**Background**
Survey firms and plant operators need a battery-powered quadcopter with a stabilised zoom camera for inspection, mapping and patrol. One person carries it to site, opens it, flies it and packs it away. About 100 will be sold a year.

**Goals**
- Carry a 5 kg payload, up to 110 mm high, under the body. The payload has its own supply and link.
- Empty mass 7 kg, without packs or payload.
- Each rotor good for 90 N of lift.
- Hover on about 900 W without payload, for at least 30 minutes.
- The camera looks straight down and 20° up, pans 140° each way and stays level through 40° of bank.
- Open and fold by hand, without tools or unplugging.

**Constraints**
- Power: two existing packs in series, 51.8 V and 16 Ah together. Each is 190 x 75 x 65 mm, weighs 2 kg and has an XT90 plug.
- Camera: an existing module, 30 mm across and 52 mm long, 70 g.
- With rotors turning it stays inside a 1.9 m square, and stands under 400 mm high.
- Folded, without packs or payload, it fits a case of 1,050 x 550 x 250 mm inside.
- Protection IP45.
- Landings at twice its weight, spread over its feet, and a 20 N push at any foot.
- The pilot can stop all motors without the flight processor.
- Works cost at most USD 5,000 without packs and payload; tooling at most USD 20,000 in all.

The maker is a small aircraft workshop with machining, sheet metal, printing, routing, bonding and electronics assembly. Its suppliers offer castings, mouldings, forgings, extrusions, composites, springs, circuit boards and finishing.

The designer's answer:

**What the masses ask of the rotors**

Seven kilograms empty, 4 kg of packs and 5 kg of payload make 16 kg, or 39 N per rotor in hover. At 90 N each, the four give 360 N, 2.3 times the weight.

Hover power sets the rotor size. Four 801 mm discs sweep 2.02 m². At 11 kg the ideal power is 108^1.5 / √(2 x 1.225 x 2.02) = 505 W. With a rotor efficiency of 0.65 and a drive efficiency of 0.85 that becomes about 910 W. Rotors of 600 mm would need about 1,215 W. Rotors of 900 mm, with the same 115 mm gap across, would span 1,915 mm and leave the landing square.

**An H, so that it folds beside its body**

A central hub with four radial arms puts each rotor 623 mm from the middle. With hinges 130 mm out, each would carry 90 N x 0.493 m = 44 N m. I use two rails, 132 mm apart, joined by a front and a rear cross tube. Each cross tube ends in folding arms. The hinge is 321 mm from the rotor and sees 29 N m. The nose stays free for the camera and the belly for packs and payload.

The rotors stand 846 mm apart lengthwise and 916 mm across. Diagonal pairs turn the same way, so yaw can be steered by torque.

**Tubes that carry the load and the wires**

All frame tubes are 30 mm outside and 27 mm inside, 3.1 m in total. In aluminium they would weigh 1.14 kg, in phenolic laminate 0.57 kg. Carbon is far stiffer at a similar weight, but it costs more and it conducts, and the motor leads run inside. I choose phenolic: it is cheap, and a chafed lead can't short to it.

The middle of a cross tube carries 90 N x 392 mm = 35 N m. Over 912 mm³ that is 39 MPa. At the tee's window and rivet holes it would be 53 MPa if the bonded tee took no share. The laminate breaks at roughly 100 MPa. The holes' edges see more, so their notch effect has to be worked out.

Stiffness is the price. With a modulus of 7 GPa, a rotor rises about 23 mm at 90 N: 6 from the arm, 10 from the rail and 7 from the cross tube. With 1.2 kg at the arm's end the frame would sway near 9 Hz, and the flight control must be tuned round that. Carbon tube of the same size, with lined cable ways, is the fallback.

The tubes are sawn and drilled. Their ends sit in milled aluminium sockets, slit and drawn tight by two M3 screws, with rivets against turning.

**A hinge without play**

A plain cross pin can be pushed in by hand, but it leaves play. Here two 7075 halves meet on a flat face, with a 5 mm pin on one side and a split cone on the other. A turned cap with a 15° inner cone, drawn on by an M6 screw with a hand lever, pulls the halves together.

Lift tips the joint about the flange's edge, 17.5 mm above the axis: 28.9 N m / 17.5 mm = 1,650 N, about 825 N each for pin and cone. A lever with one arm takes about 2 N m by hand. From that I estimate 740 to 1,160 N of clamping, depending on friction, and the low end falls 85 N short. A longer arm would reach up into the propeller, so the lever has two, 71 mm across, for thumb and finger. With 50 N on each, 30 mm out, they give 3 N m, and so 1,110 to 1,740 N. The friction is only estimated, so this joint needs a test.

Six turns free the arm, and a heel stops it at 90°. The leads pass through the hinge's middle, and a spiral length in the arm gives the slack for folding.

**Direct-drive rotors**

At 16 kg each rotor needs about 1.6 N m at 2,020 rpm. The motor, a bought stator and magnet ring at 100 rpm/V, gives 1.9 N m continuously and 3.8 N m at its peak. Lift of 90 N needs about 3.7 N m. A gearbox would add wear and mass for torque that the motor has by estimate.

The stator base and bell cap are turned. Two 6901 bearings sit under a lip in the base, so lift pulls them against metal. The speed controller lies in the mount below, on a lid that is its heat sink.

The blades fold on 8 mm sleeves held between a milled hub and a top plate. At 3,150 rpm (330 rad/s) a 54 g blade with its centre 180 mm out pulls about 1,060 N. At 800 blades a year, two moulds for glass-filled nylon cost less than laying up each blade by hand. Moulding asks for even walls, so root and neck are cored.

**A body of flat plates**

A moulded shell would use up much of the tooling money. The body is routed instead from 2 mm phenolic plate: two decks 38 mm apart, clamped over the rails, with tabbed panels between them and a bonded hood on a foam gasket. Routing asks for reliefs at the tab roots and needs no tool of its own.

The packs lie in a tray on four printed nylon hangers. From foam pad to belt there is 187.5 mm, so a 190 mm pack squeezes the pad by 2.5 mm. Tray, packs and payload load the hangers with 90 N. At full thrust that roughly doubles, to an average of about 25 N on the eight top screws; the rear ones take more, as the load sits aft. The hangers' lean adds bending; that and the nylon's creep are still to be calculated.

**Legs that latch**

Each leg is a 10 x 7 mm 7075 tube in a milled knuckle that butts on a saddle under the arm. Landing load goes through those faces. A 20 N inward push at the foot, 220 mm below the pivot, puts about 210 N on the catch, whose pull passes 21 mm from that pivot. The same push bends the tube to 51 MPa, a tenth of its yield strength.

**Camera axes through one point**

Yaw, roll and pitch cross at the ball's centre, so little torque is needed: 0.27 kg hung 5 mm off would ask 0.013 N m, against 0.03 N m rated. The three drives are alike, with hollow shafts for the leads. Pegs in grooves stop yaw and pitch before the leads twist too far. Housings are nylon powder prints, because two of them have curved cable channels that can't be milled, and the volume doesn't pay for moulds. Four silicone dampers carry the whole gimbal. If they tear it falls, so a 1 mm steel cord is looped through its housing and the plate above, with 4 mm of slack to let the dampers work. A drop of silicone holds the cord to the housing, so that the slack stays above the plate and can't sag into the turning yaw arm.

In a 40° bank, a camera that looks sideways may have to tilt up 40°. A stop at 25° would miss that by 15°, so pitch runs from 90° down to 40° up. The leads twist less at 40° up than they do in looking down.

With the ball 164 mm ahead of the frame's middle, a level view would meet a pack stop 184 mm wide from 136° of pan. So the ball sits 178 mm ahead and the stop is 178 mm wide: the line past its corner runs at 180° - atan(89 / 109.5) = 140.9°. Only 4 mm farther forward, the front cross tube would hide the middle of a view 20° up.

**Power, wiring and stop**

Packs feed a power board between the decks. From there a fused pair runs to each controller through rail, tee, hinge and arm. The arming button and a contact in the radio hold a gate in the throttle lines, without the processor.

The camera, radio, receiver, lamps, controllers, bearings and motor windings are bought.

**Building and servicing it**

The H frame is joined first. The lower deck gets the power board, hangers and tray, then the frame is laid on two dowels. Arms go on while the bay is open, so their leads can be drawn in and plugged. Panels, upper deck, gimbal and hood follow, and propellers come last. For service the hood lifts off, the gimbal is unscrewed and the upper deck follows; fuses, plugs and radio then lie open.

**Check against the brief**

- Payload 5 kg: not shown yet. Full lift would be 2.2 times the weight at the estimated 17 kg. Packs and payload sit 35 to 41 mm aft, so in hover the rear rotors need about 1.8 of their 1.9 N m, which leaves under 1 kg for the parachute. With the rotor's efficiency only guessed, a long hover at full load must show that the motors stay cool enough. Room below the tray is 124 mm for 110: met standing. A landing at twice the weight can sag the frame by about 12 mm, so a drop test must show whether the legs need to be longer.
- Empty mass 7 kg: missed. The pieces add up to about 8 kg, to be weighed, and the parachute comes on top. Mounts, hinges and tees must be milled thinner where loads allow; the buyer must judge what stays above 7 kg.
- 90 N per rotor: to be tested. The motor's peak torque covers it by only 3%, on an estimated rotor efficiency; hinge clamping, tube fatigue and blade bending are open too. If a thrust stand shows less, the stator must grow. All four at 90 N draw about 107 A through 90 A sockets, so only for seconds, and only if the packs' protection allows it.
- Hover at 900 W: missed, about 1,040 W at the estimated 12 kg. It falls by about 130 W for each kilogram saved, and the parachute adds to it at the same rate.
- 30 minutes: met by estimate, 80% of 829 Wh gives 38, or 34 with a parachute of 1 kg.
- Camera: 90° down and 40° up, met; straight ahead the front cross tube hides the middle of the picture from 13° to nearly 20° up. Bank of 40°: it stays level, met, with 45° in roll and 40° up in pitch; looking sideways and up, a rail hides the middle of the picture beyond about 39° of bank, which misses the last degree. Hung 35 mm lower, the ball would see past both tubes; that isn't drawn yet. Pan: met, narrowly. It turns 160° each way, and the middle of a level view is clear to 140.9°, but for a front leg's tube, which hides about 1.4° of pan near 55° on each side; the buyer must be asked about it.
- Folding by hand, leads plugged: drawn so, with 42 mm of slack in the leads; the hinge test must show that hands can lock it.
- Packs and camera: met; 150 mm of packs stand in 162 mm, the 30 mm camera in a 30.3 mm bore.
- Landing square of 1,900 mm: met, 1,647 x 1,717 mm. Height under 400 mm: met, 346 mm.
- Case of 1,050 x 550 x 250 mm: met, about 930 x 465 x 222 mm with legs and blades folded.
- IP45: missed as drawn, as a 1 mm probe enters each lid's 4 mm drain, the 3 mm hole on top of each arm and the cable notch on top of the gimbal. They need fine mesh, plugs and silicone; then it is to be tested. The gimbal drives are open at their rims, so their boards and windings are varnished, their bearings are sealed ones, and silicone closes the ball's joints. Rain that enters a rotor's motor must drain past its controller.
- Landing and an inward push at a foot: met by the sums; twice 17 kg is 83 N per leg, which bends the arm less than full lift does. A push across the leg also twists saddle and arm: to be tested.
- Motor stop: built in, to be tested.
- Cost: not costed; parts and moulds must be added up against USD 5,000 and 20,000. Flat plates, phenolic tube, printed housings and only small moulds serve it.

Losing one rotor means losing the aircraft; four rotors leave no spare. A fall of 17 kg can kill, so it must carry a parachute with its own trigger, which also stops the motors; its place and mass have to be worked out. Neither the parachute nor the thinner milling is in the model that follows yet; they and the open tests hold up its release.

design.py (build123d, millimetres) builds the pieces and their assembly, and ends with product, the parts list, where each made piece names the folder of its shop programs. Its other words: bodies: what moves as one, the first standing still; joins: how the copies of a body hold; joints: a tree, each at 0 in the pose drawn; stops: copies that meet at the end of a range; springs: their two ends; cables: drawn only; order: each copy with the way it comes from, and how far; show: about six seconds of the product at work; carries: the load of its use; yearly: how many are made in a year; spec: the ratings, loads, sizes and flows of such a product; drives: what moves each axis; tools: tool points with their payload; balances: it walks, flies, swims or balances. Part 1 of 4:

FILE: design.py
"""Folding H-frame industrial quadcopter with a three-axis camera gimbal. The nose points to -x."""

import functools
import math

from build123d import *


# ---------------------------------------------------------------- skeleton
TUBE_Z = 252  # axes of all frame tubes above the floor
MOTOR_X, MOTOR_Y = 423, 458
RAIL_Y = 66
HINGE_Y = 137  # plane where the hinge halves meet
LEG_Y = 346
TUBE_D, TUBE_BORE = 30, 27  # the tube is bought centreless-ground, 0.05 under its size at most
PROP_ANGLE = 45
CORNERS = {"front left": (-1, -1), "front right": (-1, 1), "rear left": (1, -1), "rear right": (1, 1)}

TAP_DRILL = {2: 1.6, 2.5: 2.05, 3: 2.5, 4: 3.3, 5: 4.2, 6: 5}
CLEAR = {2: 2.3, 2.5: 2.7, 3: 3.2, 4: 4.3, 5: 5.3, 6: 6.4}
LEAD_IN = 0.5
DOWEL_PRESS, BOND_GAP = 0.03, 0.03  # a dowel's reamed hole is so much under its size, a bonded seat so much over

# ---------------------------------------------------------------- slit tube socket, the same on tees, hinges and motor mounts
SOCKET_D, SOCKET_BORE = 34, 30.1
LUG_REACH, LUG_TIP, LUG_LENGTH = 23, 13, 18
LUG_TOUCH = math.atan2(LUG_TIP / 2, LUG_REACH) + math.acos(SOCKET_D / 2 / math.hypot(LUG_REACH, LUG_TIP / 2))  # where its flank leaves the socket
LUG_SCREW_R, LUG_SCREWS, LUG_SEAT, LUG_BORE = 19, (5, 13), 5.5, 6
SLIT, SLIT_SAW_D, SLIT_FLOOR, SLIT_RUN = 1, 40, 13, 20
RIVET_D, RIVET_HOLE = 4, 4.1
RIVET_TAIL_R = 13.2  # where the upset tail bears inside the tube

TEE_WIDTH, TEE_HEIGHT, TEE_FLAT, TEE_REACH = 37, 35, 18, 58
TEE_BORE = 30.3  # a glue line of 0.15 round the cross tube
TEE_RIVET, TEE_PEGS, TEE_PEG_D, TEE_PEG_DEPTH = 10, [(-13, 13), (13, 13)], 2, 3  # holes for the pegs of the bonding jig
CROSS_WINDOW, TEE_BUSH = 20, 5.5  # cable way through tee and cross tube, and the length of its bush

HINGE_LENGTH, FLANGE, FLANGE_HEIGHT, FLANGE_INSIDE = 52, 10, 35, 22
HINGE_RIVET = 22
PIN_X, PIN_Y, PIN_D, PIN_LEAD_IN = -5, 29, 5, 0.3
FRICTION_D, FRICTION_LENGTH, FRICTION_GRIP = 6, 17, 0.04  # a spring bush on the pin keeps the folded arm in
EAR_R, EAR_CORNER, EAR_GAP, KNUCKLE_PLAY = 5, 3, 18, 0.1
HEEL = 5.2  # from the pin to the knuckle's heel, and to the floor that it meets at 90 degrees
HINGE_PASSAGE, HINGE_PASSAGE_Y, BUSH_WALL = 19, 2.5, 0.5  # every bush of the harness passes an XT60 plug
CONE_R, CONE_TOP, CONE_HEIGHT, CONE_ANGLE = 9.7, 24, 5.5, 15  # split cone under the lock cap
TONGUE, TONGUE_END, TONGUE_CORNER, TONGUE_PLAY = 5.7, 8, 3.7, 0.15  # carries the lock's thread
LOCK_INSERT_D, LOCK_INSERT_CORE, LOCK_INSERT_LENGTH, LOCK_TAP, LOCK_DRILL = 8, 7, 10, 12.5, 15  # thin-walled locking insert, M6 in M8 x 1
LOCK_LENGTH, LOCK_TURNS, LOCK_OUT_TURNS = 18, 6, 12
CAP_D, CAP_NECK_D, CAP_BRIM, CAP_TO = 34, 25, 23, 29
CAP_MOUTH, CAP_FLOOR, CAP_SEAT_D, CAP_SEAT = 1.5, 25.5, 13, 27.5
DISC_SPRING, THRUST_WASHER = (12.5, 6.2, 0.7), (12, 6.2, 1)  # outside, bore, thickness; the spring is pressed flat
LOCK_RING, LOCK_GROOVE = (8.4, 5.7, 0.7), 0.8  # DIN 471 6
LEVER_EYE, LEVER_BORE, LEVER_FLOOR, LEVER_THICK, LEVER_WIDTH = 15, 10.25, 1, 6, 7
LEVER_HOLES, LEVER_HOLE_D, LEVER_CROSS, LEVER_TAPER = (24, 32), 3, 14, 14
LEVER_ANGLES = {1: 130, -1: 35}

RAIL_LENGTH = 2 * (MOTOR_X - TEE_FLAT)
RAIL_RIVET_X = MOTOR_X - TEE_REACH + TEE_RIVET
RAIL_WINDOWS, RAIL_WINDOW_D = (45, 90), 20
RAIL_DOWEL_D, RAIL_DOWEL_LENGTH = 4, 6  # in the middle clamps; they place and clock the rails
CROSS_LENGTH = 2 * (HINGE_Y - FLANGE)
CROSS_RIVET_Y = HINGE_Y - HINGE_LENGTH + HINGE_RIVET

# ---------------------------------------------------------------- motor mount
MOUNT_D, MOUNT_HEIGHT, MOUNT_REACH, MOUNT_SOCKET, MOUNT_RIVET = 88, 20, 96, 39, 18
MOUNT_NECK = [(-57, 17, 17), (-51, 17.4, 15.6), (-44, 19.6, 11.6), (-32, 27, 9.2)]  # x, half width, half height
BELT_HEIGHT, BELT_PROUD, BELT_END, BELT_START = 6, 0.8, 6, -66  # the belt runs on along the neck as a rib
FIN_LENGTH, FIN_RISE = 18, 16  # the sloped back of the clamp lug
BAY_D, BAY_CEILING, BAY_BOSS_D, BAY_CORNER, MOUNT_PASSAGE, BUSH_LENGTH = 82, 6, 9, 3.1, (20, 12), 16
LID_D, LID_THICK, LID_SCREW_R, LID_TAP, LID_DRILL = 85, 3, 37, 6, 8
LID_VENT_D, LID_VENT_R, ESC_SCREW_R, LIGHT_X, LIGHT_D = 7, 14, 15, 31, 12
DRAIN, DRAIN_D = (-30, -14), 4  # lets out the rain that comes in through the motor
SEAT_DEPTH, SEAT_HOLE = 1, 20
PHASE_Y, PHASE_PITCH, PHASE_PLUG, PHASE_SOCKET, PHASE_PLAY = 29.5, 6, 8, 7, 0.6  # the stator's plug enters the controller as the lid closes
ESC_SIZE, PAD_THICK = (40, 70, 9), 0.5
ARM_LENGTH = MOTOR_Y - MOUNT_REACH + MOUNT_SOCKET - HINGE_Y - FLANGE

# ---------------------------------------------------------------- rotor motor; heights from its foot
MOTOR_Z = MOUNT_HEIGHT / 2 - SEAT_DEPTH
MOTOR_D, FOOT_D, FOOT_HEIGHT, SKIRT_FROM, SKIRT_TO = 88, 72, 1.5, 6.5, 9.5
MOTOR_SCREW_R, MOTOR_TAP, MOTOR_DRILL = 17.5, 8.5, 11
STATOR_D, STATOR_BORE, STATOR_FROM, STATOR_TO, STATOR_SHOULDER, BASE_TOP = 81, 44, 10.5, 22.5, 48, 22
BASE_POCKETS = [(71, 3), (83, 6.5)]  # diameter, floor
MOTOR_DRAIN_D, MOTOR_DRAIN_R, MOTOR_DRAIN_ANGLE = 5, 30, 25  # rain runs out of the base and down beside the controller
BEARING_BORE, BEARING_D, BEARING_WIDTH, BEARING_TOP, BEARING_LIP = 12, 24, 6, 20, 21  # 6901 bearings
SPACER_LENGTH = BEARING_TOP - 2 * BEARING_WIDTH
RING_FROM, RING_TO, RING_BORE = 10.2, 24, 85.2
BELL_TOP, BELL_EDGE, BELL_FLAT_D, BELL_LIP = 31.5, 28, 60, 22.5
BELL_HUB_D, BELL_NOSE_D = 28, 15.5
BELL_POCKETS = [(82, 27), (58, 29.5)]  # diameter, ceiling
BELL_RINGS, BELL_RING_WIDTH, BELL_RING_DEPTH = (25, 28), 1, 0.4
VENTS, VENT_ZS, VENT_HEIGHT, VENT_SAW_D, VENT_FLOOR = 12, (24.7, 26.4), 0.8, 25, 40
SHAFT_HEAD_D, SHAFT_HEAD, SHAFT_END, SHAFT_PRESS, SHAFT_PLAY = 15, 2, 0.3, 0.03, 0.01
SHAFT_TAP, SHAFT_DRILL, KEEPER_THICK = 10, 13, 2

# ---------------------------------------------------------------- folding propeller; heights from the top of the bell
HUB_PLAN = [(23, 12), (46, 6)]  # half length, half width
HUB_FLOOR, HUB_HEIGHT, HUB_CORNER = 8, 19.5, 3
HUB_PLATE, PLATE_WEB, PLATE_EDGE, PLATE_RIM, PLATE_POCKET, PIVOT_HEAD_SEAT = 4.5, 3, 1, 1.8, 30, 10
HUB_SCREW_R, HUB_SCREW_SEAT, HUB_SCREW_BORE = 10, 13.5, 6
PIVOT_R, PIVOT_D = 37.5, 8
PIVOT_SEATS, PIVOT_PLAY = (1.5, 1), 0.03  # the sleeve stands in hub and plate, and takes the screw's whole force
BLADE_WASHER, BLADE_SPRING, BLADE_SPRING_GAP = (22, 8.4, 0.5), (16, 8.2, 0.4), 0.6  # outside, bore, thickness; the soft disc spring gives 140 N, and 0.4 N m of friction
ROOT_R, ROOT_THICK = 11, HUB_HEIGHT - HUB_FLOOR - BLADE_SPRING_GAP - 2 * BLADE_WASHER[2]
ROOT_GROOVE, ROOT_WEB = (6.1, 7.8), 2.6  # cored for an even wall
ROOT_RIB, ROOT_RIBS, ROOT_RIB_STEP = (2.6, 2), 3, 45  # bridge the groove where the root bears on its sleeve
BLADE_Z = (HUB_FLOOR + BLADE_SPRING_GAP + HUB_HEIGHT) / 2
# x from the pivot, leading edge y and z, trailing edge y and z, thickness, land at the edges
BLADE_NECK = [(5, 9.4, 0, -9.4, 0, 4.2, 3), (14, 10.5, 0.5, -10.5, -0.3, 4.2, 2.5), (30, 13, 2, -14, -3, 4.2, 1.6), (50, 16.5, 3.2, -21.5, -9, 4.2, 1), (70, 18.5, 3.6, -33, -18, 4.2, 1)]
BLADE_SPAN = [BLADE_NECK[-1], (160, 17.2, 3.6, -28.3, -9.8, 3.7, 1), (250, 15.7, 3.6, -22.8, -4, 2.9, 1), (342, 14, 3.6, -17, -0.8, 2.1, 1)]
BLADE_TIP = [BLADE_SPAN[-1], (363, 5, 2.8, -15.6, -0.3, 1.6, 1)]
FOIL = [(0, 0), (0.05, 0.45), (0.15, 0.82), (0.3, 1), (0.5, 0.9), (0.75, 0.52), (1, 0)]  # share of the chord, share of the thickness
CAMBER = 0.03
PAD_PLAN, PAD_WALL, PAD_LEAN = [(8, 7), (43, 5.5)], 2, 10  # stiffening pad on the neck: x and half width at its ends
PAD_CORE, CORE_CORNER = [(ROOT_R, 5.2), (41.5, 3.9)], 2.5  # hollow from below for an even wall
# The keel carries pull and lift into the root's whole depth: station, half width, z at its leading and its trailing side. Two ribs for a solid neck
KEEL = [(BLADE_NECK[0], 9, -ROOT_THICK / 2, -ROOT_THICK / 2), (BLADE_NECK[2], 8.5, -ROOT_THICK / 2, -ROOT_THICK / 2), (BLADE_NECK[4], 7, -1.2, -6.5)]
KEEL_CORE, KEEL_DRAFT, KEEL_BLEND = [PAD_CORE[0], (72, 2.6)], 0.2, 20
BLADE_FOLD = (-107, 107)

# ---------------------------------------------------------------- folding leg; from the arm's axis, +x toward the motor
SADDLE_FROM, SADDLE_TO, SADDLE_WIDTH, SADDLE_TOP, SHOULDER_Z = -18.5, 10.5, 22, -12, -32
STRAP_WIDTH, STRAP_THICK, STRAP_FLANK, STRAP_LUG, STRAP_GAP, SADDLE_LUG = 12, 1.5, 19.5, 5, 0.5, 7
STRAP_SCREW, STRAP_SCREW_Y, STRAP_REACH, STRAP_SCALLOP = 3, 19, 22.5, 6  # the screws stand outside the tube, where a key reaches them
DOWEL_D, DOWEL_LENGTH, DOWEL_XS, DOWEL_Z = 5, 8, (-12, 4), -21  # they clock the saddle on the arm
ARM_SPOT_D = 3  # the small hole over the inner dowel
LEG_PIVOT_X, LEG_PIVOT_D, LEG_EAR_R, LEG_PLAY = -13, 4.1, 5.5, 0.2
LEG_EAR_WIDTH, FORK_WIDTH, FORK_LEAD_IN, WAVE_SEAT_D, WAVE_SEAT = 9.8, 10.2, 1, 9.2, 0.4  # a wave washer, greased into a seat on each side of the ear, keeps the folded leg up
LEDGE_Z, LEDGE_X, LEDGE_GROOVE, HOOK_PLAY = -28, 8.9, 4, 0.12
KNUCKLE_TO, KNUCKLE_BOTTOM, KNUCKLE_CORE, CHEEK_X = 10, -61, 13, -1
CATCH_X, CATCH_Z, CATCH_WIDTH, CATCH_BACK, CATCH_THICK = 6, -40, 8, 11, 3
CATCH_KNEE, CATCH_TAIL, CATCH_PRESS = -56.5, (15.5, -62.5), 11
CATCH_FLOOR, BOSS_FLOOR, BOSS_END, BOSS_R, TOE_Z = 7.75, 1.5, -45, 3.8, -34  # the knuckle's slot, and the catch's boss in it
STUD_D, STUD_HEAD_D, STUD_HEAD, STUD_LENGTH = 4, 7.5, 1, 10.5
SPRING_Z, SPRING_D, SPRING_WIRE, SPRING_COILS, SPRING_FREE, SPRING_SEATS = -52, 5.5, 0.6, 4, 9.9, (1.8, 2)  # 7 N as fitted, 4 N at the finger
SPRING_LENGTH = CATCH_BACK - CATCH_FLOOR + sum(SPRING_SEATS)
LEG_D, LEG_BORE, LEG_TOP, LEG_FOLD = 10, 7, -46, 92
FOOT_TOP_D, FOOT_SOLE_D, FOOT_BORE, FOOT_LENGTH, FOOT_SOLE = 12, 13, 9.7, 18, 3
LEG_LENGTH = TUBE_Z + LEG_TOP - FOOT_SOLE

# ---------------------------------------------------------------- body of 2 mm plates, in the product's x and y
PLATE, TAB_PLAY, RELIEF_R = 2, 0.2, 1.1
BODY_X, DECK_LENGTH, DECK_WIDTH, DECK_GAP, DECK_CORNER = 15, 254, 190, 38, 2
DECK_FRONT, DECK_REAR = BODY_X - DECK_LENGTH / 2, BODY_X + DECK_LENGTH / 2
BAY_Z, DECK_Z = TUBE_Z - DECK_GAP / 2, TUBE_Z + DECK_GAP / 2
BELLY_Z, TOP_Z = BAY_Z - PLATE, DECK_Z + PLATE
NOSE_X, NOSE_WIDTH, NOSE_HORN, NOSE_SCOOP = -206, 152, 18, 8
CLAMP_PITCH, CLAMP_LENGTH, CLAMP_WIDTH, CLAMP_GAP = 110.5, 20, 49, 0.6
CLAMP_SCREW_X, CLAMP_SCREW_Y = 5.75, 21.3
CLAMP_POCKET, CLAMP_RIM, CLAMP_POCKET_CORNER = 1.2, 1.8, 1.6
CLAMP_XS = [BODY_X + k * CLAMP_PITCH for k in (-1, 0, 1)]
PANEL_Y, PANEL_TABS, TAB = 92, (-85, -35, 35, 85), 24
PANEL_HEIGHT = DECK_GAP - 0.3  # so that the decks draw the clamps onto the rails before they meet the panels
BULKHEAD_X, BULKHEAD_WIDTH, BULKHEAD_TAB_Y = 122.5, 100, 28.5
OUTLET_WIDTH, OUTLET_RISE, OUTLET_SLOT = 34, 3.5, 5
OUTLET_SEAL, OUTLET_LEAD_Y, OUTLET_LEAD_RISE, OUTLET_HOLES = (46, 16, 2), 12, 1.8, (2, 3.4)  # foam behind each slot
EAR_X, EAR_Y, EAR_TIP_R, EAR_FOOT, SMA_HOLE = 97, 106, 6, 30, 6.5
DECK_WINDOW, DECK_WINDOW_X = (26, 50), -22  # cable way under the cover

COVER_Y, COVER_WIDTH = 57, 121
COVER_FRONT, COVER_KNEE, COVER_CREST, COVER_REAR, COVER_HEEL = -76, -43, 4, 123, 87
BROW_Z, ROOF_Z, COVER_SCOOP_R = 293, 325, 34
COVER_TAB, BROW_TAB_X, ROOF_TAB_XS = 16, -58, (30, 92)
GASKET, GASKET_WIDTH, GASKET_SQUEEZE = 1, 3, 0.3  # between the bonded hood and the deck
HOOD_Z = TOP_Z + GASKET - GASKET_SQUEEZE
FRONT_WALL_X, REAR_WALL_X, WALL_TAB_Y, WALL_HOLE_D, WALL_HOLE_Z = -72.5, 84, 32, 20, 297
SLOPE_TABS, SLOPE_DROP, BROW_LAP = (-8, 16), 3.2, 14  # the brow runs on under the slope, so that rain drains forward
POST_Y, POST_D, BROW_POST_X, ROOF_POST_XS = 51.5, 5.5, -61, (BODY_X, 79)
SLOPE_ANGLE = math.degrees(math.atan2(ROOF_Z - BROW_Z, COVER_CREST - COVER_KNEE))
PUCK_X, PUCK_D, PUCK_HEIGHT, PUCK_SCREW_R, PUCK_LEAD_X, PUCK_LEAD_HOLE = 43, 80, 18, 20, 96, 9
PUCK_RIM_Z, PUCK_FOOT_R, PUCK_CROWN, PUCK_SHOULDER, PUCK_BUTTON = 10, 31, 1.5, 6, (-31, 4, 1)  # the arming button: x, diameter, rise
PUCK_LEAD_Z, PUCK_LEAD_D, PUCK_LIGHT = 9, 4, (-12, 5, 12, 0.4)  # the light strips in its rim: x, width, reach, depth

BAR_WIDTH, BAR_LENGTH, BAR_CORNER = 40, 398, 7
LAMP_Y, LAMP_SIZE, LAMP_HEIGHT, LAMP_CORNER, LAMP_SCREWS = 175, 40, 25, 8, (18.5, 26.5)
ANTENNA_D, ANTENNA_RISE, ANTENNA_LENGTH, ANTENNA_PIN_D, JACK_DROP = 9, 29, 175, 2.5, 21
SMA_D, SMA_THREAD, SMA_NUT = 6.35, 11, 2  # SMA, 1/4-36

TRAY_Z, TRAY_FROM, TRAY_TO, TRAY_WIDTH = 128, -43, 138, 182
HANGER_XS, HANGER_Y, HANGER_DEPTH = (-55, 82.5), 85, 8
HANGER_WIDTH, HANGER_LEAN, HANGER_RAIL, HANGER_RIB, HANGER_POST = 34, 34, 4, 2.2, 8
HANGER_KNEES, HANGER_RUNGS, HANGER_POST_Z, HANGER_NODES = (208, 151), (212, 148), 217, (186, 177, 172)
HANGER_SOLE, HANGER_FOOT_Z, HANGER_SCREW_X = 5, 142, 5.7
STOP_X, STOP_Z, STOP_HEIGHT, STOP_WIDTH, STOP_SCREW_Z = -66.5, 175, 29, 178, 10
BELT_X, BELT_Z, BELT_WIDTH, BELT_THICK, BELT_BAR = 135, 180, 20, 1.5, 2.5
PACK_PAD = (110, 25, 15)

# ---------------------------------------------------------------- electronics between the decks and under the cover
BOARD, BOARD_CORNER = 1.6, 3
RIBBON = ["+5V", "+5V", "GND", "GND", "VSENSE", "ISENSE", "M4", "M3", "M2", "M1"]  # from the power board to the flight board
POWER_X, POWER_SIZE, POWER_HOLES, POWER_POST = 47, (124, 78), (114, 70), 8
POWER_Z = BAY_Z + POWER_POST
XT60_Y, XT60_PITCH, XT60_REACH, XT60_AXIS = 19.5, 7.2, 15.5, 4.2  # pins of the controllers' sockets; from them to the mouth; its height
THROTTLE_PLUGS = [(32, 33), (103, 24)]  # for the front and the rear controllers, on each side
FUSE_OFFSET, FUSE_Y, FUSE_PEG = 2.2, 12.5, 2.4  # the blade fuses' holders, from the sockets toward the board's ends
FUSES = [(RAIL_WINDOWS[end > 0] + end * FUSE_OFFSET, side * FUSE_Y) for end, side in CORNERS.values()]
PACK_PAD_X, PACK_PAD_Y, PACK_HOLE = sum(RAIL_WINDOWS) / 2, 26.5, 4.4
POWER_PLUGS = {"flight": (7, 35), "gimbal": (0, -35), "radio": (12, -35)}
FLIGHT_X, FLIGHT_SIZE, FLIGHT_HOLES, FLIGHT_POST = 35, (64, 64), (56, 56), 10
FLIGHT_Z = TOP_Z + FLIGHT_POST
FLIGHT_PLUGS = {"power": (8, 12), "radio": (8, -12), "gimbal": (22, -27), "receiver": (62, 0)}
RADIO_X, RADIO_SIZE, RADIO_HOLES = -52, (64, 50, 24), (54, 40)
SOCKET_X, SOCKET_Y, SOCKET_BOSS, SOCKET_SCREWS = 118, 24, (11, 22, 6), 29  # right-angle XT90 panel socket; the boss stands up through the deck
SOCKET_LENGTH, SOCKET_DROP, SOCKET_PITCH = 20, 11, 11  # its mouth faces aft, above the packs

# ---------------------------------------------------------------- gimbal, from the centre of the ball
BALL_X, BALL_Z, BALL_R, BALL_WALL = -178, 180, 36, 2
BALL_SEAM, BALL_SIDE, BALL_RING, BALL_OPENING = 24, 32, 18, 35
BALL_SCREWS, BALL_SCREW_SEAT, BALL_PILOT = (24, 36), 25.5, 1.8
BALL_PANEL, BALL_PANEL_Z, BALL_PANEL_DEPTH = 32, 24, 0.5
CHEEK_SEAM_R, CHEEK_LOBE_R, CHEEK_SEAM = 19, 3.1, 0.5  # the seam that runs round the side screws
LENS_FACE, GLASS_D, GLASS_THICK, GLASS_SEAT, BEZEL_BORE = -31.5, 32, 1.5, -29, 27
CONTROLLER_D, CONTROLLER_THICK, CONTROLLER_SEAT = 30, 2.5, 22
CAMERA_D, CAMERA_FROM, CAMERA_TO, CAMERA_SCREW_Y, CAMERA_TAP = 30, -28, 24, 5, 6
DRIVE_D, DRIVE_LENGTH, DRIVE_FLANGE, DRIVE_TUBE_D, DRIVE_TUBE, DRIVE_LIP = 26, 13.5, 2.5, 12, 9.5, 8.5
DRIVE_STATOR_Z, DRIVE_STACK, DRIVE_STATOR_D, DRIVE_RING_BORE, DRIVE_DISC = 4.2, 4, 21, 24, 3
DRIVE_SHAFT_D, DRIVE_SHAFT_BORE, DRIVE_SHAFT_PLAY, DRIVE_TAIL, LINER_WALL = 6, 3.8, 0.02, 3.5, 0.2
CLIP_D, CLIP_THICK, CLIP_GROOVE_D, CLIP_GROOVE = 11, 0.7, 5, 0.75  # DIN 6799 5
DRIVE_BEARING_D, DRIVE_BEARING, DRIVE_SHOULDER_D, DRIVE_SPRING = 10, 3, 7.2, 0.3  # MR106 bearings, preloaded by a wave washer and then bonded
DRIVE_BASE_SCREW_R, DRIVE_HUB_SCREW_R, DRIVE_LEAD_R, DRIVE_LEAD_HOLE = 11, 8, 8, 2
ENCODER_D, ENCODER_BORE, ENCODER_THICK, ENCODER_COLLAR, ENCODER_PAD_R = 17.2, 10, 2, (13.6, 12), 6
HOUSING_BACK, HATCH_D, HATCH_THICK, YAW_NOTCH_R = 8.5, 14, 1.2, 8  # the plugs on each encoder board are reached through a hatch
CHANNEL, CHANNEL_Z = (4, 3), 5.7
YAW_FACE, ROLL_FACE, PITCH_FACE = 45, 46, 20
YAW_DRUM_D, YAW_DRUM_FROM, YAW_DRUM_TO, YAW_HOUSING_D, ROLL_HOUSING_D, STRUT_WIDTH = 38, 40, 50.5, 32, 30, 18
STRUT_KNEE_X, STRUT_KNEE_Z = 29, 30
YOKE_HUB_D, YOKE_BAR, YOKE_LOW, YOKE_HIGH, YOKE_CORNER, YOKE_RIM = 30, 7, -3.5, 9.5, 8, 6.7
YOKE_INSIDE = PITCH_FACE + DRIVE_LENGTH
YOKE_OUTSIDE = YOKE_INSIDE + HOUSING_BACK
YAW_RANGE, ROLL_RANGE, PITCH_RANGE = (-160, 160), (-45, 45), (-90, 40)
YAW_STOP_R, PITCH_STOP_R, STOP_PEG_D, STOP_GROOVE, STOP_DEPTH, STOP_BEYOND = 15.5, 11.5, 3.6, 4.8, 2.5, 5  # end stops that save the leads from a twisting hand
DAMPER_PLACES, DAMPER_D, DAMPER_NECK, DAMPER_FROM, DAMPER_TO = (52, 48), 16, 8, 53.5, 65
GIMBAL_POSTS, GIMBAL_PLATE, GIMBAL_PLATE_HOLE, SPARE_HOLE_X = (23, 61), (70, 72), 36, 10
GIMBAL_POST = DECK_Z - BALL_Z - DAMPER_TO - PLATE
CORD_D, CORD_HOLE, CORD_SLACK, CORD_PLACES = 1, 2.2, 4, [(-18, -17), (-18, -12)]  # catches the gimbal if its dampers tear

UP, DOWN = (0, 0, 1), (0, 0, -1)
ON_BASE = (Align.CENTER, Align.CENTER, Align.MIN)


# ================================================================ patterns and features
def ring_of(radius, count, start=0):
    return [(radius * math.cos(math.radians(start + 360 * k / count)), radius * math.sin(math.radians(start + 360 * k / count))) for k in range(count)]


def grid_of(size, x=0, y=0):
    return [(x + i * size[0] / 2, y + j * size[1] / 2) for i in (-1, 1) for j in (-1, 1)]


def at_height(places, z):
    return [(x, y, z) for x, y in places]


def peg(places, along, d, length, mode=Mode.ADD):
    """A round boss from each place, along a direction."""
    with Locations(*[Plane(origin=place, z_dir=along) for place in places]):
        Cylinder(d / 2, length, align=ON_BASE, mode=mode)


def drill(places, along, d, depth):
    peg(places, along, d, depth, Mode.SUBTRACT)


def tap(places, along, size, depth, drilled):
    """A blind thread, with the tap drill's hole under it."""
    drill(places, along, size, depth)
    drill(places, along, TAP_DRILL[size], drilled)


def spin(points, mode=Mode.ADD, plane=Plane.XY):
    """Revolves (radius, height) points about the plane's normal."""
    with BuildSketch(Plane(plane.origin, x_dir=plane.x_dir, z_dir=-plane.y_dir)) as section:
        Polygon(*points, align=None)
    revolve(section.sketch, Axis(plane.origin, plane.z_dir), mode=mode)


def sleeve(outer, inner, z0, z1, mode=Mode.ADD):
    spin([(inner / 2, z0), (outer / 2, z0), (outer / 2, z1), (inner / 2, z1)], mode)


def block(xs, ys, zs, mode=Mode.ADD):
    with Locations((sum(xs) / 2, sum(ys) / 2, sum(zs) / 2)):
        Box(abs(xs[1] - xs[0]), abs(ys[1] - ys[0]), abs(zs[1] - zs[0]), mode=mode)


def polygon(*points, mode=Mode.ADD):
    """A polygon in the sketch, whichever way round its points are listed."""
    area = sum(a[0] * b[1] - a[1] * b[0] for a, b in zip(points, points[1:] + points[:1]))
    Polygon(*(points if area > 0 else points[::-1]), align=None, mode=mode)


def corners_near(sketch, *points):
    return [sketch.vertices().sort_by_distance((*point, 0))[0] for point in points]


def rib(a, b, width):
    """A straight rib from a to b in the sketch."""
    way = Vector(b) - Vector(a)
    with Locations((Vector(a) + Vector(b)) / 2):
        Rectangle(way.length, width, rotation=math.degrees(math.atan2(way.Y, way.X)))


def holes(places, d=CLEAR[3]):
    with Locations(*places):
        Circle(d / 2, mode=Mode.SUBTRACT)


def slots(places, width, angle=0):
    """Routed slots that take tabs of that width."""
    with Locations(*places):
        SlotCenterToCenter(width - 2 * TAB_PLAY, PLATE + TAB_PLAY, rotation=angle, mode=Mode.SUBTRACT)


def tabs(places, width, angle=0):
    """Tabs on a plate's edge, with a relief for the cutter at each root."""
    with Locations(*[Location(place, angle) for place in places]):
        Rectangle(width, 2 * PLATE)
        with GridLocations(width + PLATE, 0, 2, 1):
            Circle(RELIEF_R, mode=Mode.SUBTRACT)


def lug_section(mouth):
    """mouth: its z points into the socket, its x to the clamp lug."""
    radius = SOCKET_D / 2
    x, y = radius * math.cos(LUG_TOUCH), radius * math.sin(LUG_TOUCH)
    with BuildSketch(mouth) as lugged:
        with BuildLine():
            Polyline((x, -y), (LUG_REACH, -LUG_TIP / 2), (LUG_REACH, LUG_TIP / 2), (x, y))
            ThreePointArc((x, y), (-radius, 0), (x, -y))
        make_face()
    return lugged.sketch


def socket_body(mouth, length):
    """Outside of a tube socket."""
    extrude(lug_section(mouth), LUG_LENGTH, dir=mouth.z_dir)
    with BuildSketch(mouth.offset(LUG_LENGTH)) as plain:
        Circle(SOCKET_D / 2)
    extrude(plain.sketch, length - LUG_LENGTH)


def socket_cuts(mouth, depth, rivet):
    """Bore, slit, clamp screw holes and rivet holes of a tube socket."""
    at, across = mouth.from_local_coords, mouth.y_dir
    spin([(0, 0), (SOCKET_BORE / 2 + LEAD_IN, 0), (SOCKET_BORE / 2, LEAD_IN), (SOCKET_BORE / 2, depth), (0, depth)], Mode.SUBTRACT, mouth)
    with BuildSketch(Plane(at((SLIT_FLOOR + SLIT_SAW_D / 2, 0, 0)), x_dir=mouth.z_dir, z_dir=across)) as slit:
        SlotCenterToCenter(2 * SLIT_RUN, SLIT_SAW_D)
    extrude(slit.sketch, SLIT / 2, both=True, mode=Mode.SUBTRACT)
    for side, d in ((1, CLEAR[3]), (-1, 3)):
        drill([at((LUG_SCREW_R, 0, z)) for z in LUG_SCREWS], across * side, d, LUG_SEAT)
        drill([at((LUG_SCREW_R, side * LUG_SEAT, z)) for z in LUG_SCREWS], across * side, LUG_BORE, SOCKET_D / 2)
    drill([at((0, -SOCKET_D, rivet))], across, RIVET_HOLE, 2 * SOCKET_D)


TEE_MOUTH = Plane((0, TEE_REACH, 0), x_dir=(1, 0, 0), z_dir=(0, -1, 0))
INNER_MOUTH = Plane((-HINGE_LENGTH, 0, 0), x_dir=(0, 1, 0), z_dir=(1, 0, 0))
OUTER_MOUTH = Plane((HINGE_LENGTH, 0, 0), x_dir=(0, 1, 0), z_dir=(-1, 0, 0))
MOUNT_MOUTH = Plane((-MOUNT_REACH, 0, 0), x_dir=DOWN, z_dir=(1, 0, 0))
LOCK_PLANE = Plane((0, 0, 0), x_dir=(1, 0, 0), z_dir=(0, -1, 0))


# ================================================================ frame
RAIL_RIVETS = [(x, 0, TUBE_D / 2) for x in (-RAIL_RIVET_X, RAIL_RIVET_X)]
RAIL_OPENINGS = [(x, TUBE_D / 2, 0) for x in RAIL_WINDOWS]
RAIL_DOWEL, RAIL_DOWEL_HOLE = (BODY_X, 0, TUBE_D / 2), RAIL_DOWEL_D + 0.1
CROSS_RIVETS = [(side * x, 0, TUBE_D / 2) for side in (-1, 1) for x in (RAIL_Y, CROSS_RIVET_Y)]
CROSS_OPENINGS = [(x, TUBE_D / 2, 0) for x in (-RAIL_Y, RAIL_Y)]
ARM_HINGE_RIVET = (HINGE_LENGTH - FLANGE - HINGE_RIVET, 0, TUBE_D / 2)
ARM_MOUNT_RIVET = (ARM_LENGTH - MOUNT_SOCKET + MOUNT_RIVET, TUBE_D / 2, 0)
ARM_DOWELS, ARM_DOWEL_HOLE = [(LEG_Y - HINGE_Y - FLANGE + x, 0, -TUBE_D / 2) for x in DOWEL_XS], DOWEL_D + 0.1
ARM_SPOT = (ARM_DOWELS[0][0], 0, TUBE_D / 2)


def tube(start, length):
    with BuildSketch(Plane.YZ.offset(start)) as wall:
        Circle(TUBE_D / 2)
        Circle(TUBE_BORE / 2, mode=Mode.SUBTRACT)
    extrude(wall.sketch, length)


def make_rail():
    with BuildPart() as rail:
        tube(-RAIL_LENGTH / 2, RAIL_LENGTH)
        drill(RAIL_RIVETS, DOWN, RIVET_HOLE, TUBE_D)
        drill([RAIL_DOWEL], DOWN, RAIL_DOWEL_HOLE, TUBE_D)
        drill(RAIL_OPENINGS, (0, -1, 0), RAIL_WINDOW_D, TUBE_D / 2)
    return rail.part


def make_cross_tube():
    with BuildPart() as cross:
        tube(-CROSS_LENGTH / 2, CROSS_LENGTH)
        drill(CROSS_RIVETS, DOWN, RIVET_HOLE, TUBE_D)
        drill(CROSS_OPENINGS, (0, -1, 0), CROSS_WINDOW, TUBE_D / 2)
    return cross.part


def make_arm_tube():
    with BuildPart() as arm:
        tube(0, ARM_LENGTH)
        drill([ARM_HINGE_RIVET], DOWN, RIVET_HOLE, TUBE_D)
        drill([ARM_MOUNT_RIVET], (0, -1, 0), RIVET_HOLE, TUBE_D)
        drill(ARM_DOWELS, UP, ARM_DOWEL_HOLE, TUBE_D / 2)
        drill([ARM_SPOT], DOWN, ARM_SPOT_D, TUBE_D / 2)
    return arm.part


def make_tee():
    """x along the cross tube, y along the rail."""
    half, bore, end = TEE_HEIGHT / 2, TEE_BORE / 2, TEE_WIDTH / 2
    with BuildPart() as tee:
        with BuildSketch(Plane.YZ):
            Circle(half)
            Rectangle(TEE_FLAT, TEE_HEIGHT, align=(Align.MIN, Align.CENTER))
        extrude(amount=end, both=True)
        socket_body(TEE_MOUTH, TEE_REACH - TEE_FLAT)
        socket_cuts(TEE_MOUTH, TEE_REACH - TEE_FLAT, TEE_RIVET)
        spin([(0, -end), (bore + LEAD_IN, -end), (bore, LEAD_IN - end), (bore, end - LEAD_IN), (bore + LEAD_IN, end), (0, end)], Mode.SUBTRACT, Plane.YZ)
        drill([(0, 0, 0)], (0, 1, 0), CROSS_WINDOW, TEE_FLAT)
        drill([(0, 0, half)], DOWN, RIVET_HOLE, TEE_HEIGHT)
        for side in (-1, 1):
            drill(at_height(TEE_PEGS, side * half), (0, 0, -side), TEE_PEG_D, TEE_PEG_DEPTH)
    return tee.part


CONE_FOOT = CONE_TOP - CONE_HEIGHT


def cone_radius(height):
    return CONE_R - (height - CONE_FOOT) * math.tan(math.radians(CONE_ANGLE))


def lead_ins(places, along, d, size):
    """A 45 degree chamfer on the mouth of each hole."""
    for place in places:
        spin([(0, 0), (d / 2 + size, 0), (d / 2, size), (0, size)], Mode.SUBTRACT, Plane(place, z_dir=along))


def hinge_half(side):
    """Flange, socket and half cone on one side of the split plane x = 0."""
    half, mouth = FLANGE_HEIGHT / 2, OUTER_MOUTH if side > 0 else INNER_MOUTH
    spin([(0, half), (CONE_R, half), (CONE_R, CONE_FOOT), (cone_radius(CONE_TOP), CONE_TOP), (0, CONE_TOP)], plane=LOCK_PLANE)
    split(bisect_by=Plane.YZ, keep=Keep.TOP if side > 0 else Keep.BOTTOM)
    block((0, side * FLANGE), (-half, FLANGE_INSIDE), (-half, half))
    socket_body(mouth, HINGE_LENGTH - FLANGE)
    socket_cuts(mouth, HINGE_LENGTH - FLANGE, HINGE_RIVET)
    drill([(0, HINGE_PASSAGE_Y, 0)], (side, 0, 0), HINGE_PASSAGE, FLANGE)


def tongue(play, mode):
    reach = TONGUE + play
    with BuildSketch(LOCK_PLANE.offset(TONGUE_END - play)) as outline:
        polygon((0, -reach), (reach, -reach), (reach, reach), (0, reach))
        fillet(outline.vertices().group_by(Axis.X)[-1], TONGUE_CORNER + play)
    extrude(outline.sketch, CONE_TOP - TONGUE_END + play, mode=mode)


def make_inner_hinge():
    """The pin is a slip fit, bonded, so that the thin ears carry no hoop stress."""
    with BuildPart() as hinge:
        hinge_half(-1)
        with BuildSketch(Plane.XY.offset(EAR_GAP / 2), Plane.XY.offset(-FLANGE_HEIGHT / 2)) as ears:
            polygon((-FLANGE, FLANGE_INSIDE), (0, FLANGE_INSIDE), (0, PIN_Y + EAR_R), (-FLANGE, PIN_Y + EAR_R))
            fillet(ears.vertices().group_by(Axis.Y)[-1], EAR_CORNER)
        extrude(amount=(FLANGE_HEIGHT - EAR_GAP) / 2)
        block((-FLANGE, 0), (FLANGE_INSIDE, PIN_Y - HEEL), (-EAR_GAP / 2, EAR_GAP / 2))
        drill([(PIN_X, PIN_Y, FLANGE_HEIGHT / 2)], DOWN, PIN_D + BOND_GAP, FLANGE_HEIGHT)
        for side in (-1, 1):
            lead_ins([(PIN_X, PIN_Y, side * FLANGE_HEIGHT / 2)], (0, 0, -side), PIN_D + BOND_GAP, PIN_LEAD_IN)
        tongue(0, Mode.ADD)
        drill([(0, -CONE_TOP, 0)], (0, 1, 0), LOCK_INSERT_D, LOCK_TAP)
        drill([(0, -CONE_TOP, 0)], (0, 1, 0), LOCK_INSERT_CORE, LOCK_DRILL)
    return hinge.part


def make_outer_hinge():
    low, high, heel, half = PIN_Y - EAR_R, PIN_Y + EAR_R, PIN_X - HEEL, EAR_GAP / 2 - KNUCKLE_PLAY
    with BuildPart() as hinge:
        hinge_half(1)
        with BuildSketch() as knuckle:
            polygon((0, FLANGE_INSIDE), (FLANGE, FLANGE_INSIDE), (FLANGE, high), (heel, high), (heel, low), (0, low))
            fillet(corners_near(knuckle, (FLANGE, high)), EAR_CORNER)
            fillet(corners_near(knuckle, (heel, low)), HEEL + KNUCKLE_PLAY)
        extrude(amount=half, both=True)
        drill([(PIN_X, PIN_Y, half)], DOWN, FRICTION_D, 2 * half)
        for side in (-1, 1):
            lead_ins([(PIN_X, PIN_Y, side * half)], (0, 0, -side), FRICTION_D, PIN_LEAD_IN)
        tongue(TONGUE_PLAY, Mode.SUBTRACT)
    return hinge.part


CAP_LEAD_IN = CONE_FOOT + CAP_MOUTH / (1 - math.tan(math.radians(CONE_ANGLE)))
CAP_OUTSIDE = [(CAP_NECK_D / 2, CONE_FOOT), (CAP_NECK_D / 2, CAP_BRIM - 1), (CAP_D / 2 - 2, CAP_BRIM), (CAP_D / 2, CAP_BRIM + 2), (CAP_D / 2, CAP_TO - 1), (CAP_D / 2 - 1, CAP_TO)]
CAP_INSIDE = [(CONE_R + CAP_MOUTH, CONE_FOOT), (cone_radius(CAP_LEAD_IN), CAP_LEAD_IN), (cone_radius(CAP_FLOOR), CAP_FLOOR), (CLEAR[6] / 2, CAP_FLOOR)]
CAP_RECESS = [(CAP_SEAT_D / 2, CAP_TO), (CAP_SEAT_D / 2, CAP_SEAT), (CLEAR[6] / 2, CAP_SEAT)]
LEVER_Z = CAP_SEAT + DISC_SPRING[2] + THRUST_WASHER[2]
LOCK_HEAD_Z, LOCK_RING_Z = LEVER_Z + LEVER_FLOOR, CONE_TOP + LEAD_IN


def make_lock_cap():
    with BuildPart() as cap:
        spin([*CAP_OUTSIDE, *CAP_RECESS, *CAP_INSIDE[::-1]])
    return cap.part


def make_lock_lever():
    """Bonded on the knurled head of the M6 lock screw."""
    with BuildPart() as lever:
        with BuildSketch():
            Circle(LEVER_EYE / 2)
            SlotCenterPoint((0, 0), (LEVER_HOLES[1], 0), LEVER_WIDTH)
            for side in (-1, 1):
                polygon(*ring_of(LEVER_EYE / 2, 2, 90), (side * LEVER_TAPER, -LEVER_WIDTH / 2), (side * LEVER_TAPER, LEVER_WIDTH / 2))
            with Locations(*[(side * (LEVER_HOLES[0] + 2), 0) for side in (-1, 1)]):
                SlotOverall(LEVER_CROSS, 3, rotation=90)
            holes([(side * x, 0) for side in (-1, 1) for x in LEVER_HOLES], LEVER_HOLE_D)
            holes([(0, 0)], CLEAR[6])
        extrude(amount=LEVER_THICK)
        drill([(0, 0, LEVER_FLOOR)], UP, LEVER_BORE, LEVER_THICK)
    return lever.part


# ================================================================ motor mount and motor
MOTOR_SCREWS, LID_SCREWS, ESC_SCREWS = ring_of(MOTOR_SCREW_R, 4, 45), ring_of(LID_SCREW_R, 4, 45), ring_of(ESC_SCREW_R, 4, 45)
MOTOR_DRAINS = ring_of(MOTOR_DRAIN_R, 2, MOTOR_DRAIN_ANGLE)
LID_VENTS = [(0, 0), *ring_of(LID_VENT_R, 4)]
LID_Z = LID_THICK - MOUNT_HEIGHT / 2


def phase_slot(z, depth, width, mode=Mode.SUBTRACT):
    with BuildSketch(Plane.XY.offset(z)) as slot:
        with Locations((0, PHASE_Y)):
            SlotCenterToCenter(2 * PHASE_PITCH, width)
    extrude(slot.sketch, depth, mode=mode)


def passage_section(plane, grown=0):
    with BuildSketch(plane) as oval:
        SlotOverall(MOUNT_PASSAGE[0] + 2 * grown, MOUNT_PASSAGE[1] + 2 * grown)
    return oval.sketch


def make_motor_mount():
    half = MOUNT_HEIGHT / 2
    with BuildPart() as mount:
        for x, width, height in MOUNT_NECK:
            with BuildSketch(Plane((x, 0, 0), x_dir=(0, -1, 0), z_dir=(-1, 0, 0))):
                Ellipse(width, height)
        loft()
        Cylinder(MOUNT_D / 2, MOUNT_HEIGHT)
        with BuildSketch():
            Circle(MOUNT_D / 2 + BELT_PROUD)
            split(bisect_by=Plane.YZ.offset(BELT_END), keep=Keep.BOTTOM)
            ridge = [(x, width + BELT_PROUD) for x, width, _ in [(BELT_START, *MOUNT_NECK[0][1:]), *MOUNT_NECK]]
            polygon(*ridge, *[(x, -y) for x, y in ridge[::-1]])
        extrude(amount=BELT_HEIGHT / 2, both=True)
        socket_body(MOUNT_MOUTH, MOUNT_SOCKET)
        fin = extrude(lug_section(MOUNT_MOUTH.offset(LUG_LENGTH)), FIN_LENGTH, dir=MOUNT_MOUTH.z_dir, mode=Mode.PRIVATE)
        split(fin, Plane((LUG_LENGTH - MOUNT_REACH, 0, -LUG_REACH), z_dir=(-FIN_RISE, 0, FIN_LENGTH)), mode=Mode.ADD)
        with BuildSketch(Plane.XY.offset(-half)) as bay:
            Circle(BAY_D / 2)
            with PolarLocations(LID_SCREW_R + BAY_BOSS_D / 2, 4, 45):
                SlotCenterToCenter(BAY_BOSS_D, BAY_BOSS_D, mode=Mode.SUBTRACT)
            fillet([v for v in bay.vertices() if abs(math.hypot(v.X, v.Y) - BAY_D / 2) < 0.01 and abs(v.Y) > 1], BAY_CORNER)
        extrude(amount=half + BAY_CEILING, mode=Mode.SUBTRACT)
        drill([(0, 0, LID_Z)], DOWN, LID_D + 0.2, half)
        tap(at_height(LID_SCREWS, LID_Z), UP, 3, LID_TAP, LID_DRILL)
        drill([(0, 0, half)], DOWN, FOOT_D + 0.1, SEAT_DEPTH)
        drill([(0, 0, half)], DOWN, SEAT_HOLE, half)
        drill(at_height(MOTOR_SCREWS, half), DOWN, CLEAR[4], half)
        drill(at_height(MOTOR_DRAINS, half), DOWN, MOTOR_DRAIN_D, half)
        phase_slot(0, half, PHASE_PLUG + PHASE_PLAY)
        socket_cuts(MOUNT_MOUTH, MOUNT_SOCKET, MOUNT_RIVET)
        extrude(passage_section(Plane.YZ.offset(-MOUNT_REACH)), MOUNT_REACH - BAY_D / 2 + 3, mode=Mode.SUBTRACT)
    return mount.part


SINK_D = 6.8  # for ISO 10642 M3


def make_mount_lid():
    """The controller's heat sink; z = 0 is its outer face."""
    with BuildPart() as lid:
        with BuildSketch():
            Circle(LID_D / 2)
            holes(LID_VENTS, LID_VENT_D)
            holes([(LIGHT_X, 0)], LIGHT_D)
            holes([DRAIN], DRAIN_D)
        extrude(amount=LID_THICK)
        with Locations(*[Plane((x, y, 0), z_dir=DOWN) for x, y in LID_SCREWS + ESC_SCREWS]):
            CounterSinkHole(CLEAR[3] / 2, SINK_D / 2, counter_sink_angle=90)
    return lid.part


BASE_FOOT = [(FOOT_D / 2 - LEAD_IN, 0), (FOOT_D / 2, LEAD_IN), (FOOT_D / 2, FOOT_HEIGHT), (MOTOR_D / 2, SKIRT_FROM), (MOTOR_D / 2, SKIRT_TO)]
BASE_HUB = [(STATOR_BORE / 2 - LEAD_IN, BASE_TOP), (STATOR_BORE / 2, BASE_TOP - LEAD_IN), (STATOR_BORE / 2, STATOR_FROM), (STATOR_SHOULDER / 2, STATOR_FROM), (STATOR_SHOULDER / 2, SKIRT_TO), (MOTOR_D / 2, SKIRT_TO)]
BASE_BORE = [(BEARING_D / 2 + LEAD_IN, 0), ((BEARING_D + BOND_GAP) / 2, LEAD_IN), ((BEARING_D + BOND_GAP) / 2, BEARING_TOP), (BEARING_LIP / 2, BEARING_TOP), (BEARING_LIP / 2, BASE_TOP)]


def make_stator_base():
    """The lip over the bearings takes the rotor's thrust."""
    with BuildPart() as base:
        spin([*BASE_FOOT[:-1], *BASE_HUB[::-1], *BASE_BORE[::-1]])
        for d, floor in BASE_POCKETS:
            sleeve(d, STATOR_SHOULDER, floor, SKIRT_TO, Mode.SUBTRACT)
        tap(at_height(MOTOR_SCREWS, 0), UP, 4, MOTOR_TAP, MOTOR_DRILL)
        drill(at_height(MOTOR_DRAINS, 0), UP, MOTOR_DRAIN_D, SKIRT_TO)
        phase_slot(0, SKIRT_TO, PHASE_PLUG + 0.2)
    return base.part


HUB_SCREWS = ring_of(HUB_SCREW_R, 4, 45)
BELL_UNDER = [(BELL_NOSE_D / 2, BEARING_TOP), (BELL_NOSE_D / 2, BELL_LIP), (RING_BORE / 2 - 0.03, BELL_LIP), (RING_BORE / 2 - 0.03, RING_TO), (MOTOR_D / 2, RING_TO), (MOTOR_D / 2, BELL_EDGE)]
BELL_OVER = [(BELL_FLAT_D / 2, BELL_TOP), (MOTOR_D / 2, BELL_EDGE)]
BELL_BORE = [(BEARING_BORE / 2 + LEAD_IN, BELL_TOP), (BEARING_BORE / 2, BELL_TOP - LEAD_IN), (BEARING_BORE / 2, BEARING_TOP)]
VENT_CENTRES = ring_of(VENT_FLOOR + VENT_SAW_D / 2, VENTS)

def make_bell_cap():
    with BuildPart() as cap:
        spin([*BELL_UNDER, BELL_OVER[0], *BELL_BORE])
        for d, ceiling in BELL_POCKETS:
            sleeve(d, BELL_HUB_D, BELL_LIP, ceiling, Mode.SUBTRACT)
        for r in BELL_RINGS:
            sleeve(2 * r + BELL_RING_WIDTH, 2 * r - BELL_RING_WIDTH, BELL_TOP - BELL_RING_DEPTH, BELL_TOP, Mode.SUBTRACT)
        for z in VENT_ZS:
            drill(at_height(VENT_CENTRES, z), UP, VENT_SAW_D, VENT_HEIGHT)
        drill(at_height(HUB_SCREWS, BELL_TOP), DOWN, 3, BELL_TOP - BELL_LIP)
    return cap.part


SHAFT_TOP, SHAFT_R, SHAFT_TIGHT_R = BELL_TOP + SHAFT_HEAD, (BEARING_BORE - SHAFT_PLAY) / 2, (BEARING_BORE + SHAFT_PRESS) / 2
SHAFT_OUTSIDE = [(SHAFT_R - LEAD_IN, SHAFT_END), (SHAFT_R, SHAFT_END + LEAD_IN), (SHAFT_R, BEARING_TOP), (SHAFT_TIGHT_R, BEARING_TOP), (SHAFT_TIGHT_R, BELL_TOP), (SHAFT_HEAD_D / 2, BELL_TOP), (SHAFT_HEAD_D / 2, SHAFT_TOP - LEAD_IN), (SHAFT_HEAD_D / 2 - LEAD_IN, SHAFT_TOP)]


def make_rotor_shaft():
    """Its head pilots the propeller hub."""
    with BuildPart() as shaft:
        spin([(0, SHAFT_END), *SHAFT_OUTSIDE, (0, SHAFT_TOP)])
        tap([(0, 0, SHAFT_END)], UP, 5, SHAFT_TAP, SHAFT_DRILL)
    return shaft.part


# outside, bore, length
OUTER_SPACER = (BEARING_D - 0.1, BEARING_LIP, SPACER_LENGTH)
INNER_SPACER = (BELL_NOSE_D, BEARING_BORE + 0.1, SPACER_LENGTH)
KEEPER = (BELL_NOSE_D, CLEAR[5], KEEPER_THICK)
PIVOT_SLEEVE = (PIVOT_D - PIVOT_PLAY, CLEAR[5], HUB_HEIGHT - HUB_FLOOR + sum(PIVOT_SEATS))
DRIVE_SPACER = (DRIVE_BEARING_D - 0.1, 8.5, DRIVE_LIP - 2 * DRIVE_BEARING)


def make_ring(outside, bore, length):
    with BuildPart() as ring:
        sleeve(outside, bore, 0, length)
    return ring.part


def make_outer_spacer():
    return make_ring(*OUTER_SPACER)


def make_inner_spacer():
    return make_ring(*INNER_SPACER)


def make_shaft_keeper():
    return make_ring(*KEEPER)


def make_pivot_sleeve():
    return make_ring(*PIVOT_SLEEVE)


def make_drive_spacer():
    return make_ring(*DRIVE_SPACER)


# ================================================================ propeller
PIVOTS = [(-PIVOT_R, 0), (PIVOT_R, 0)]


def hub_plan(z):
    with BuildSketch(Plane.XY.offset(z)) as plan:
        (x0, y0), (x1, y1) = HUB_PLAN
        polygon((x0, y0), (x1, y1), (x1, -y1), (x0, -y0), (-x0, -y0), (-x1, -y1), (-x1, y1), (-x0, y0))
        fillet(plan.vertices(), HUB_CORNER)
    return plan.sketch


def make_prop_hub():
    waist = HUB_PLAN[0][0]
    with BuildPart() as hub:
        extrude(hub_plan(0), HUB_HEIGHT)
        for side in (-1, 1):
            block((side * waist, side * 3 * waist), (-waist, waist), (HUB_FLOOR, HUB_HEIGHT), Mode.SUBTRACT)
        drill(at_height(HUB_SCREWS, 0), UP, CLEAR[3], HUB_HEIGHT)
        drill(at_height(HUB_SCREWS, HUB_SCREW_SEAT), UP, HUB_SCREW_BORE, HUB_HEIGHT)
        drill([(0, 0, 0)], UP, SHAFT_HEAD_D + 0.05, SHAFT_HEAD + LEAD_IN)
        drill(at_height(PIVOTS, HUB_FLOOR), DOWN, 5, HUB_FLOOR)
        drill(at_height(PIVOTS, HUB_FLOOR), DOWN, PIVOT_D, PIVOT_SEATS[0])
    return hub.part


def make_hub_plate():
    with BuildPart() as plate:
        extrude(hub_plan(0), HUB_PLATE)
        chamfer(plate.edges().group_by(Axis.Z)[-1], PLATE_EDGE)
        with BuildSketch(Plane.XY.offset(PLATE_WEB)) as pocket:
            offset(hub_plan(0), -PLATE_RIM)
            Rectangle(2 * PLATE_POCKET, 2 * PLATE_POCKET, mode=Mode.INTERSECT)
            fillet([v for v in pocket.vertices() if abs(abs(v.X) - PLATE_POCKET) < 0.01], HUB_CORNER + 0.5)
        extrude(amount=HUB_PLATE - PLATE_WEB, mode=Mode.SUBTRACT)
        drill(at_height(HUB_SCREWS, 0), UP, HUB_SCREW_BORE, HUB_PLATE)
        drill(at_height(PIVOTS, 0), UP, CLEAR[5], HUB_PLATE)
        drill(at_height(PIVOTS, 0), UP, PIVOT_D, PIVOT_SEATS[1])
        drill(at_height(PIVOTS, PLATE_WEB), UP, PIVOT_HEAD_SEAT, HUB_PLATE)
    return plate.part


def camber_line(row):
    _, lead_y, lead_z, trail_y, trail_z, *_ = row
    chord = lead_y - trail_y
    return [(lead_y - s * chord, lead_z + s * (trail_z - lead_z) + 4 * s * (1 - s) * CAMBER * chord) for s, _ in FOIL]


def foil(row, hand):
    """One section of a blade, with a land at each edge for the mould's parting."""
    x, *_, thick, land = row
    skin = lambda side: [(hand * y, z + side * (land + share * (thick - land)) / 2) for (y, z), (_, share) in zip(camber_line(row), FOIL)]
    upper, lower = skin(1), skin(-1)
    with BuildSketch(Plane.YZ.offset(x)) as section:
        with BuildLine():
            Spline(*upper)
            Line(upper[-1], lower[-1])
            Spline(*lower[::-1])
            Line(lower[0], upper[0])
        make_face()
    return section.sketch.face()


def pad_outline(plan, z, corner=1):
    (x0, y0), (x1, y1) = plan
    with BuildSketch(Plane.XY.offset(z)) as outline:
        polygon((x0, -y0), (x1, -y1), (x1, y1), (x0, y0))
        fillet(outline.vertices(), corner)
    return outline.sketch


def pad_core(plan=PAD_CORE):
    return extrude(pad_outline(plan, ROOT_THICK / 2 - PAD_WALL, CORE_CORNER), -ROOT_THICK, taper=-1, mode=Mode.PRIVATE)


def keel_section(row, width, lead_foot, trail_foot, hand):
    """Its upper edge lies inside the blade."""
    x, lead_y, lead_z, trail_y, trail_z, *_ = row
    chord, top = lead_y - trail_y, width + KEEL_DRAFT
    upper = [(hand * y, trail_z + (y - trail_y) / chord * (lead_z - trail_z) + CAMBER * chord) for y in (top, -top)]
    with BuildSketch(Plane.YZ.offset(x)) as section:
        polygon(*upper, (-hand * width, trail_foot), (hand * width, lead_foot))
    return section.sketch.face()


@functools.cache
def make_blade(hand):
    """hand 1 turns anticlockwise seen from above, -1 clockwise. The origin is the middle of the pivot."""
    half, (groove_in, groove_out) = ROOT_THICK / 2, ROOT_GROOVE
    with BuildPart() as blade:
        loft([keel_section(*station, hand) for station in KEEL], ruled=True)
        add(pad_core(KEEL_CORE), mode=Mode.SUBTRACT)
        spin([(0, -half), (ROOT_R - 0.2, -half), (ROOT_R, -1), (ROOT_R, 1), (ROOT_R - 0.2, half), (0, half)])
        fillet([edge for edge in blade.edges(Select.NEW) if abs((edge % 0.5).Z) > 0.9 and abs(edge.center().Y) > groove_out], KEEL_BLEND)
        for rows in (BLADE_NECK, BLADE_SPAN, BLADE_TIP):
            loft([foil(row, hand) for row in rows])
        pad = extrude(pad_outline(PAD_PLAN, half), -ROOT_THICK, taper=-2, mode=Mode.PRIVATE)
        split(pad, Plane.XY.rotated((hand * PAD_LEAN, 0, 0)), mode=Mode.ADD)
        add(pad_core(), mode=Mode.SUBTRACT)
        for side in (-1, 1):
            spin([(groove_in, side * half), (groove_in + 0.1, side * ROOT_WEB / 2), (groove_out - 0.1, side * ROOT_WEB / 2), (groove_out, side * half)], Mode.SUBTRACT)
        with BuildSketch():
            with PolarLocations(sum(ROOT_GROOVE) / 2, ROOT_RIBS, 180 - ROOT_RIB_STEP, ROOT_RIBS * ROOT_RIB_STEP):
                Rectangle(*ROOT_RIB)
        extrude(amount=half, both=True, taper=1)
        drill([(0, 0, half)], DOWN, PIVOT_D + 0.2, ROOT_THICK)
    return blade.part


def make_blade_ccw():
    return make_blade(1)


def make_blade_cw():
    return make_blade(-1)


# ================================================================ leg
LEG_PIVOT, CATCH_PIN = (LEG_PIVOT_X, SHOULDER_Z), (CATCH_X, CATCH_Z)
STRAP_SCREWS = [(0, -STRAP_SCREW_Y), (0, STRAP_SCREW_Y)]
STRAP_FOOT_Z = SADDLE_TOP + STRAP_GAP
EAR_ROOM_X = LEG_PIVOT_X + LEG_EAR_R + LEG_PLAY
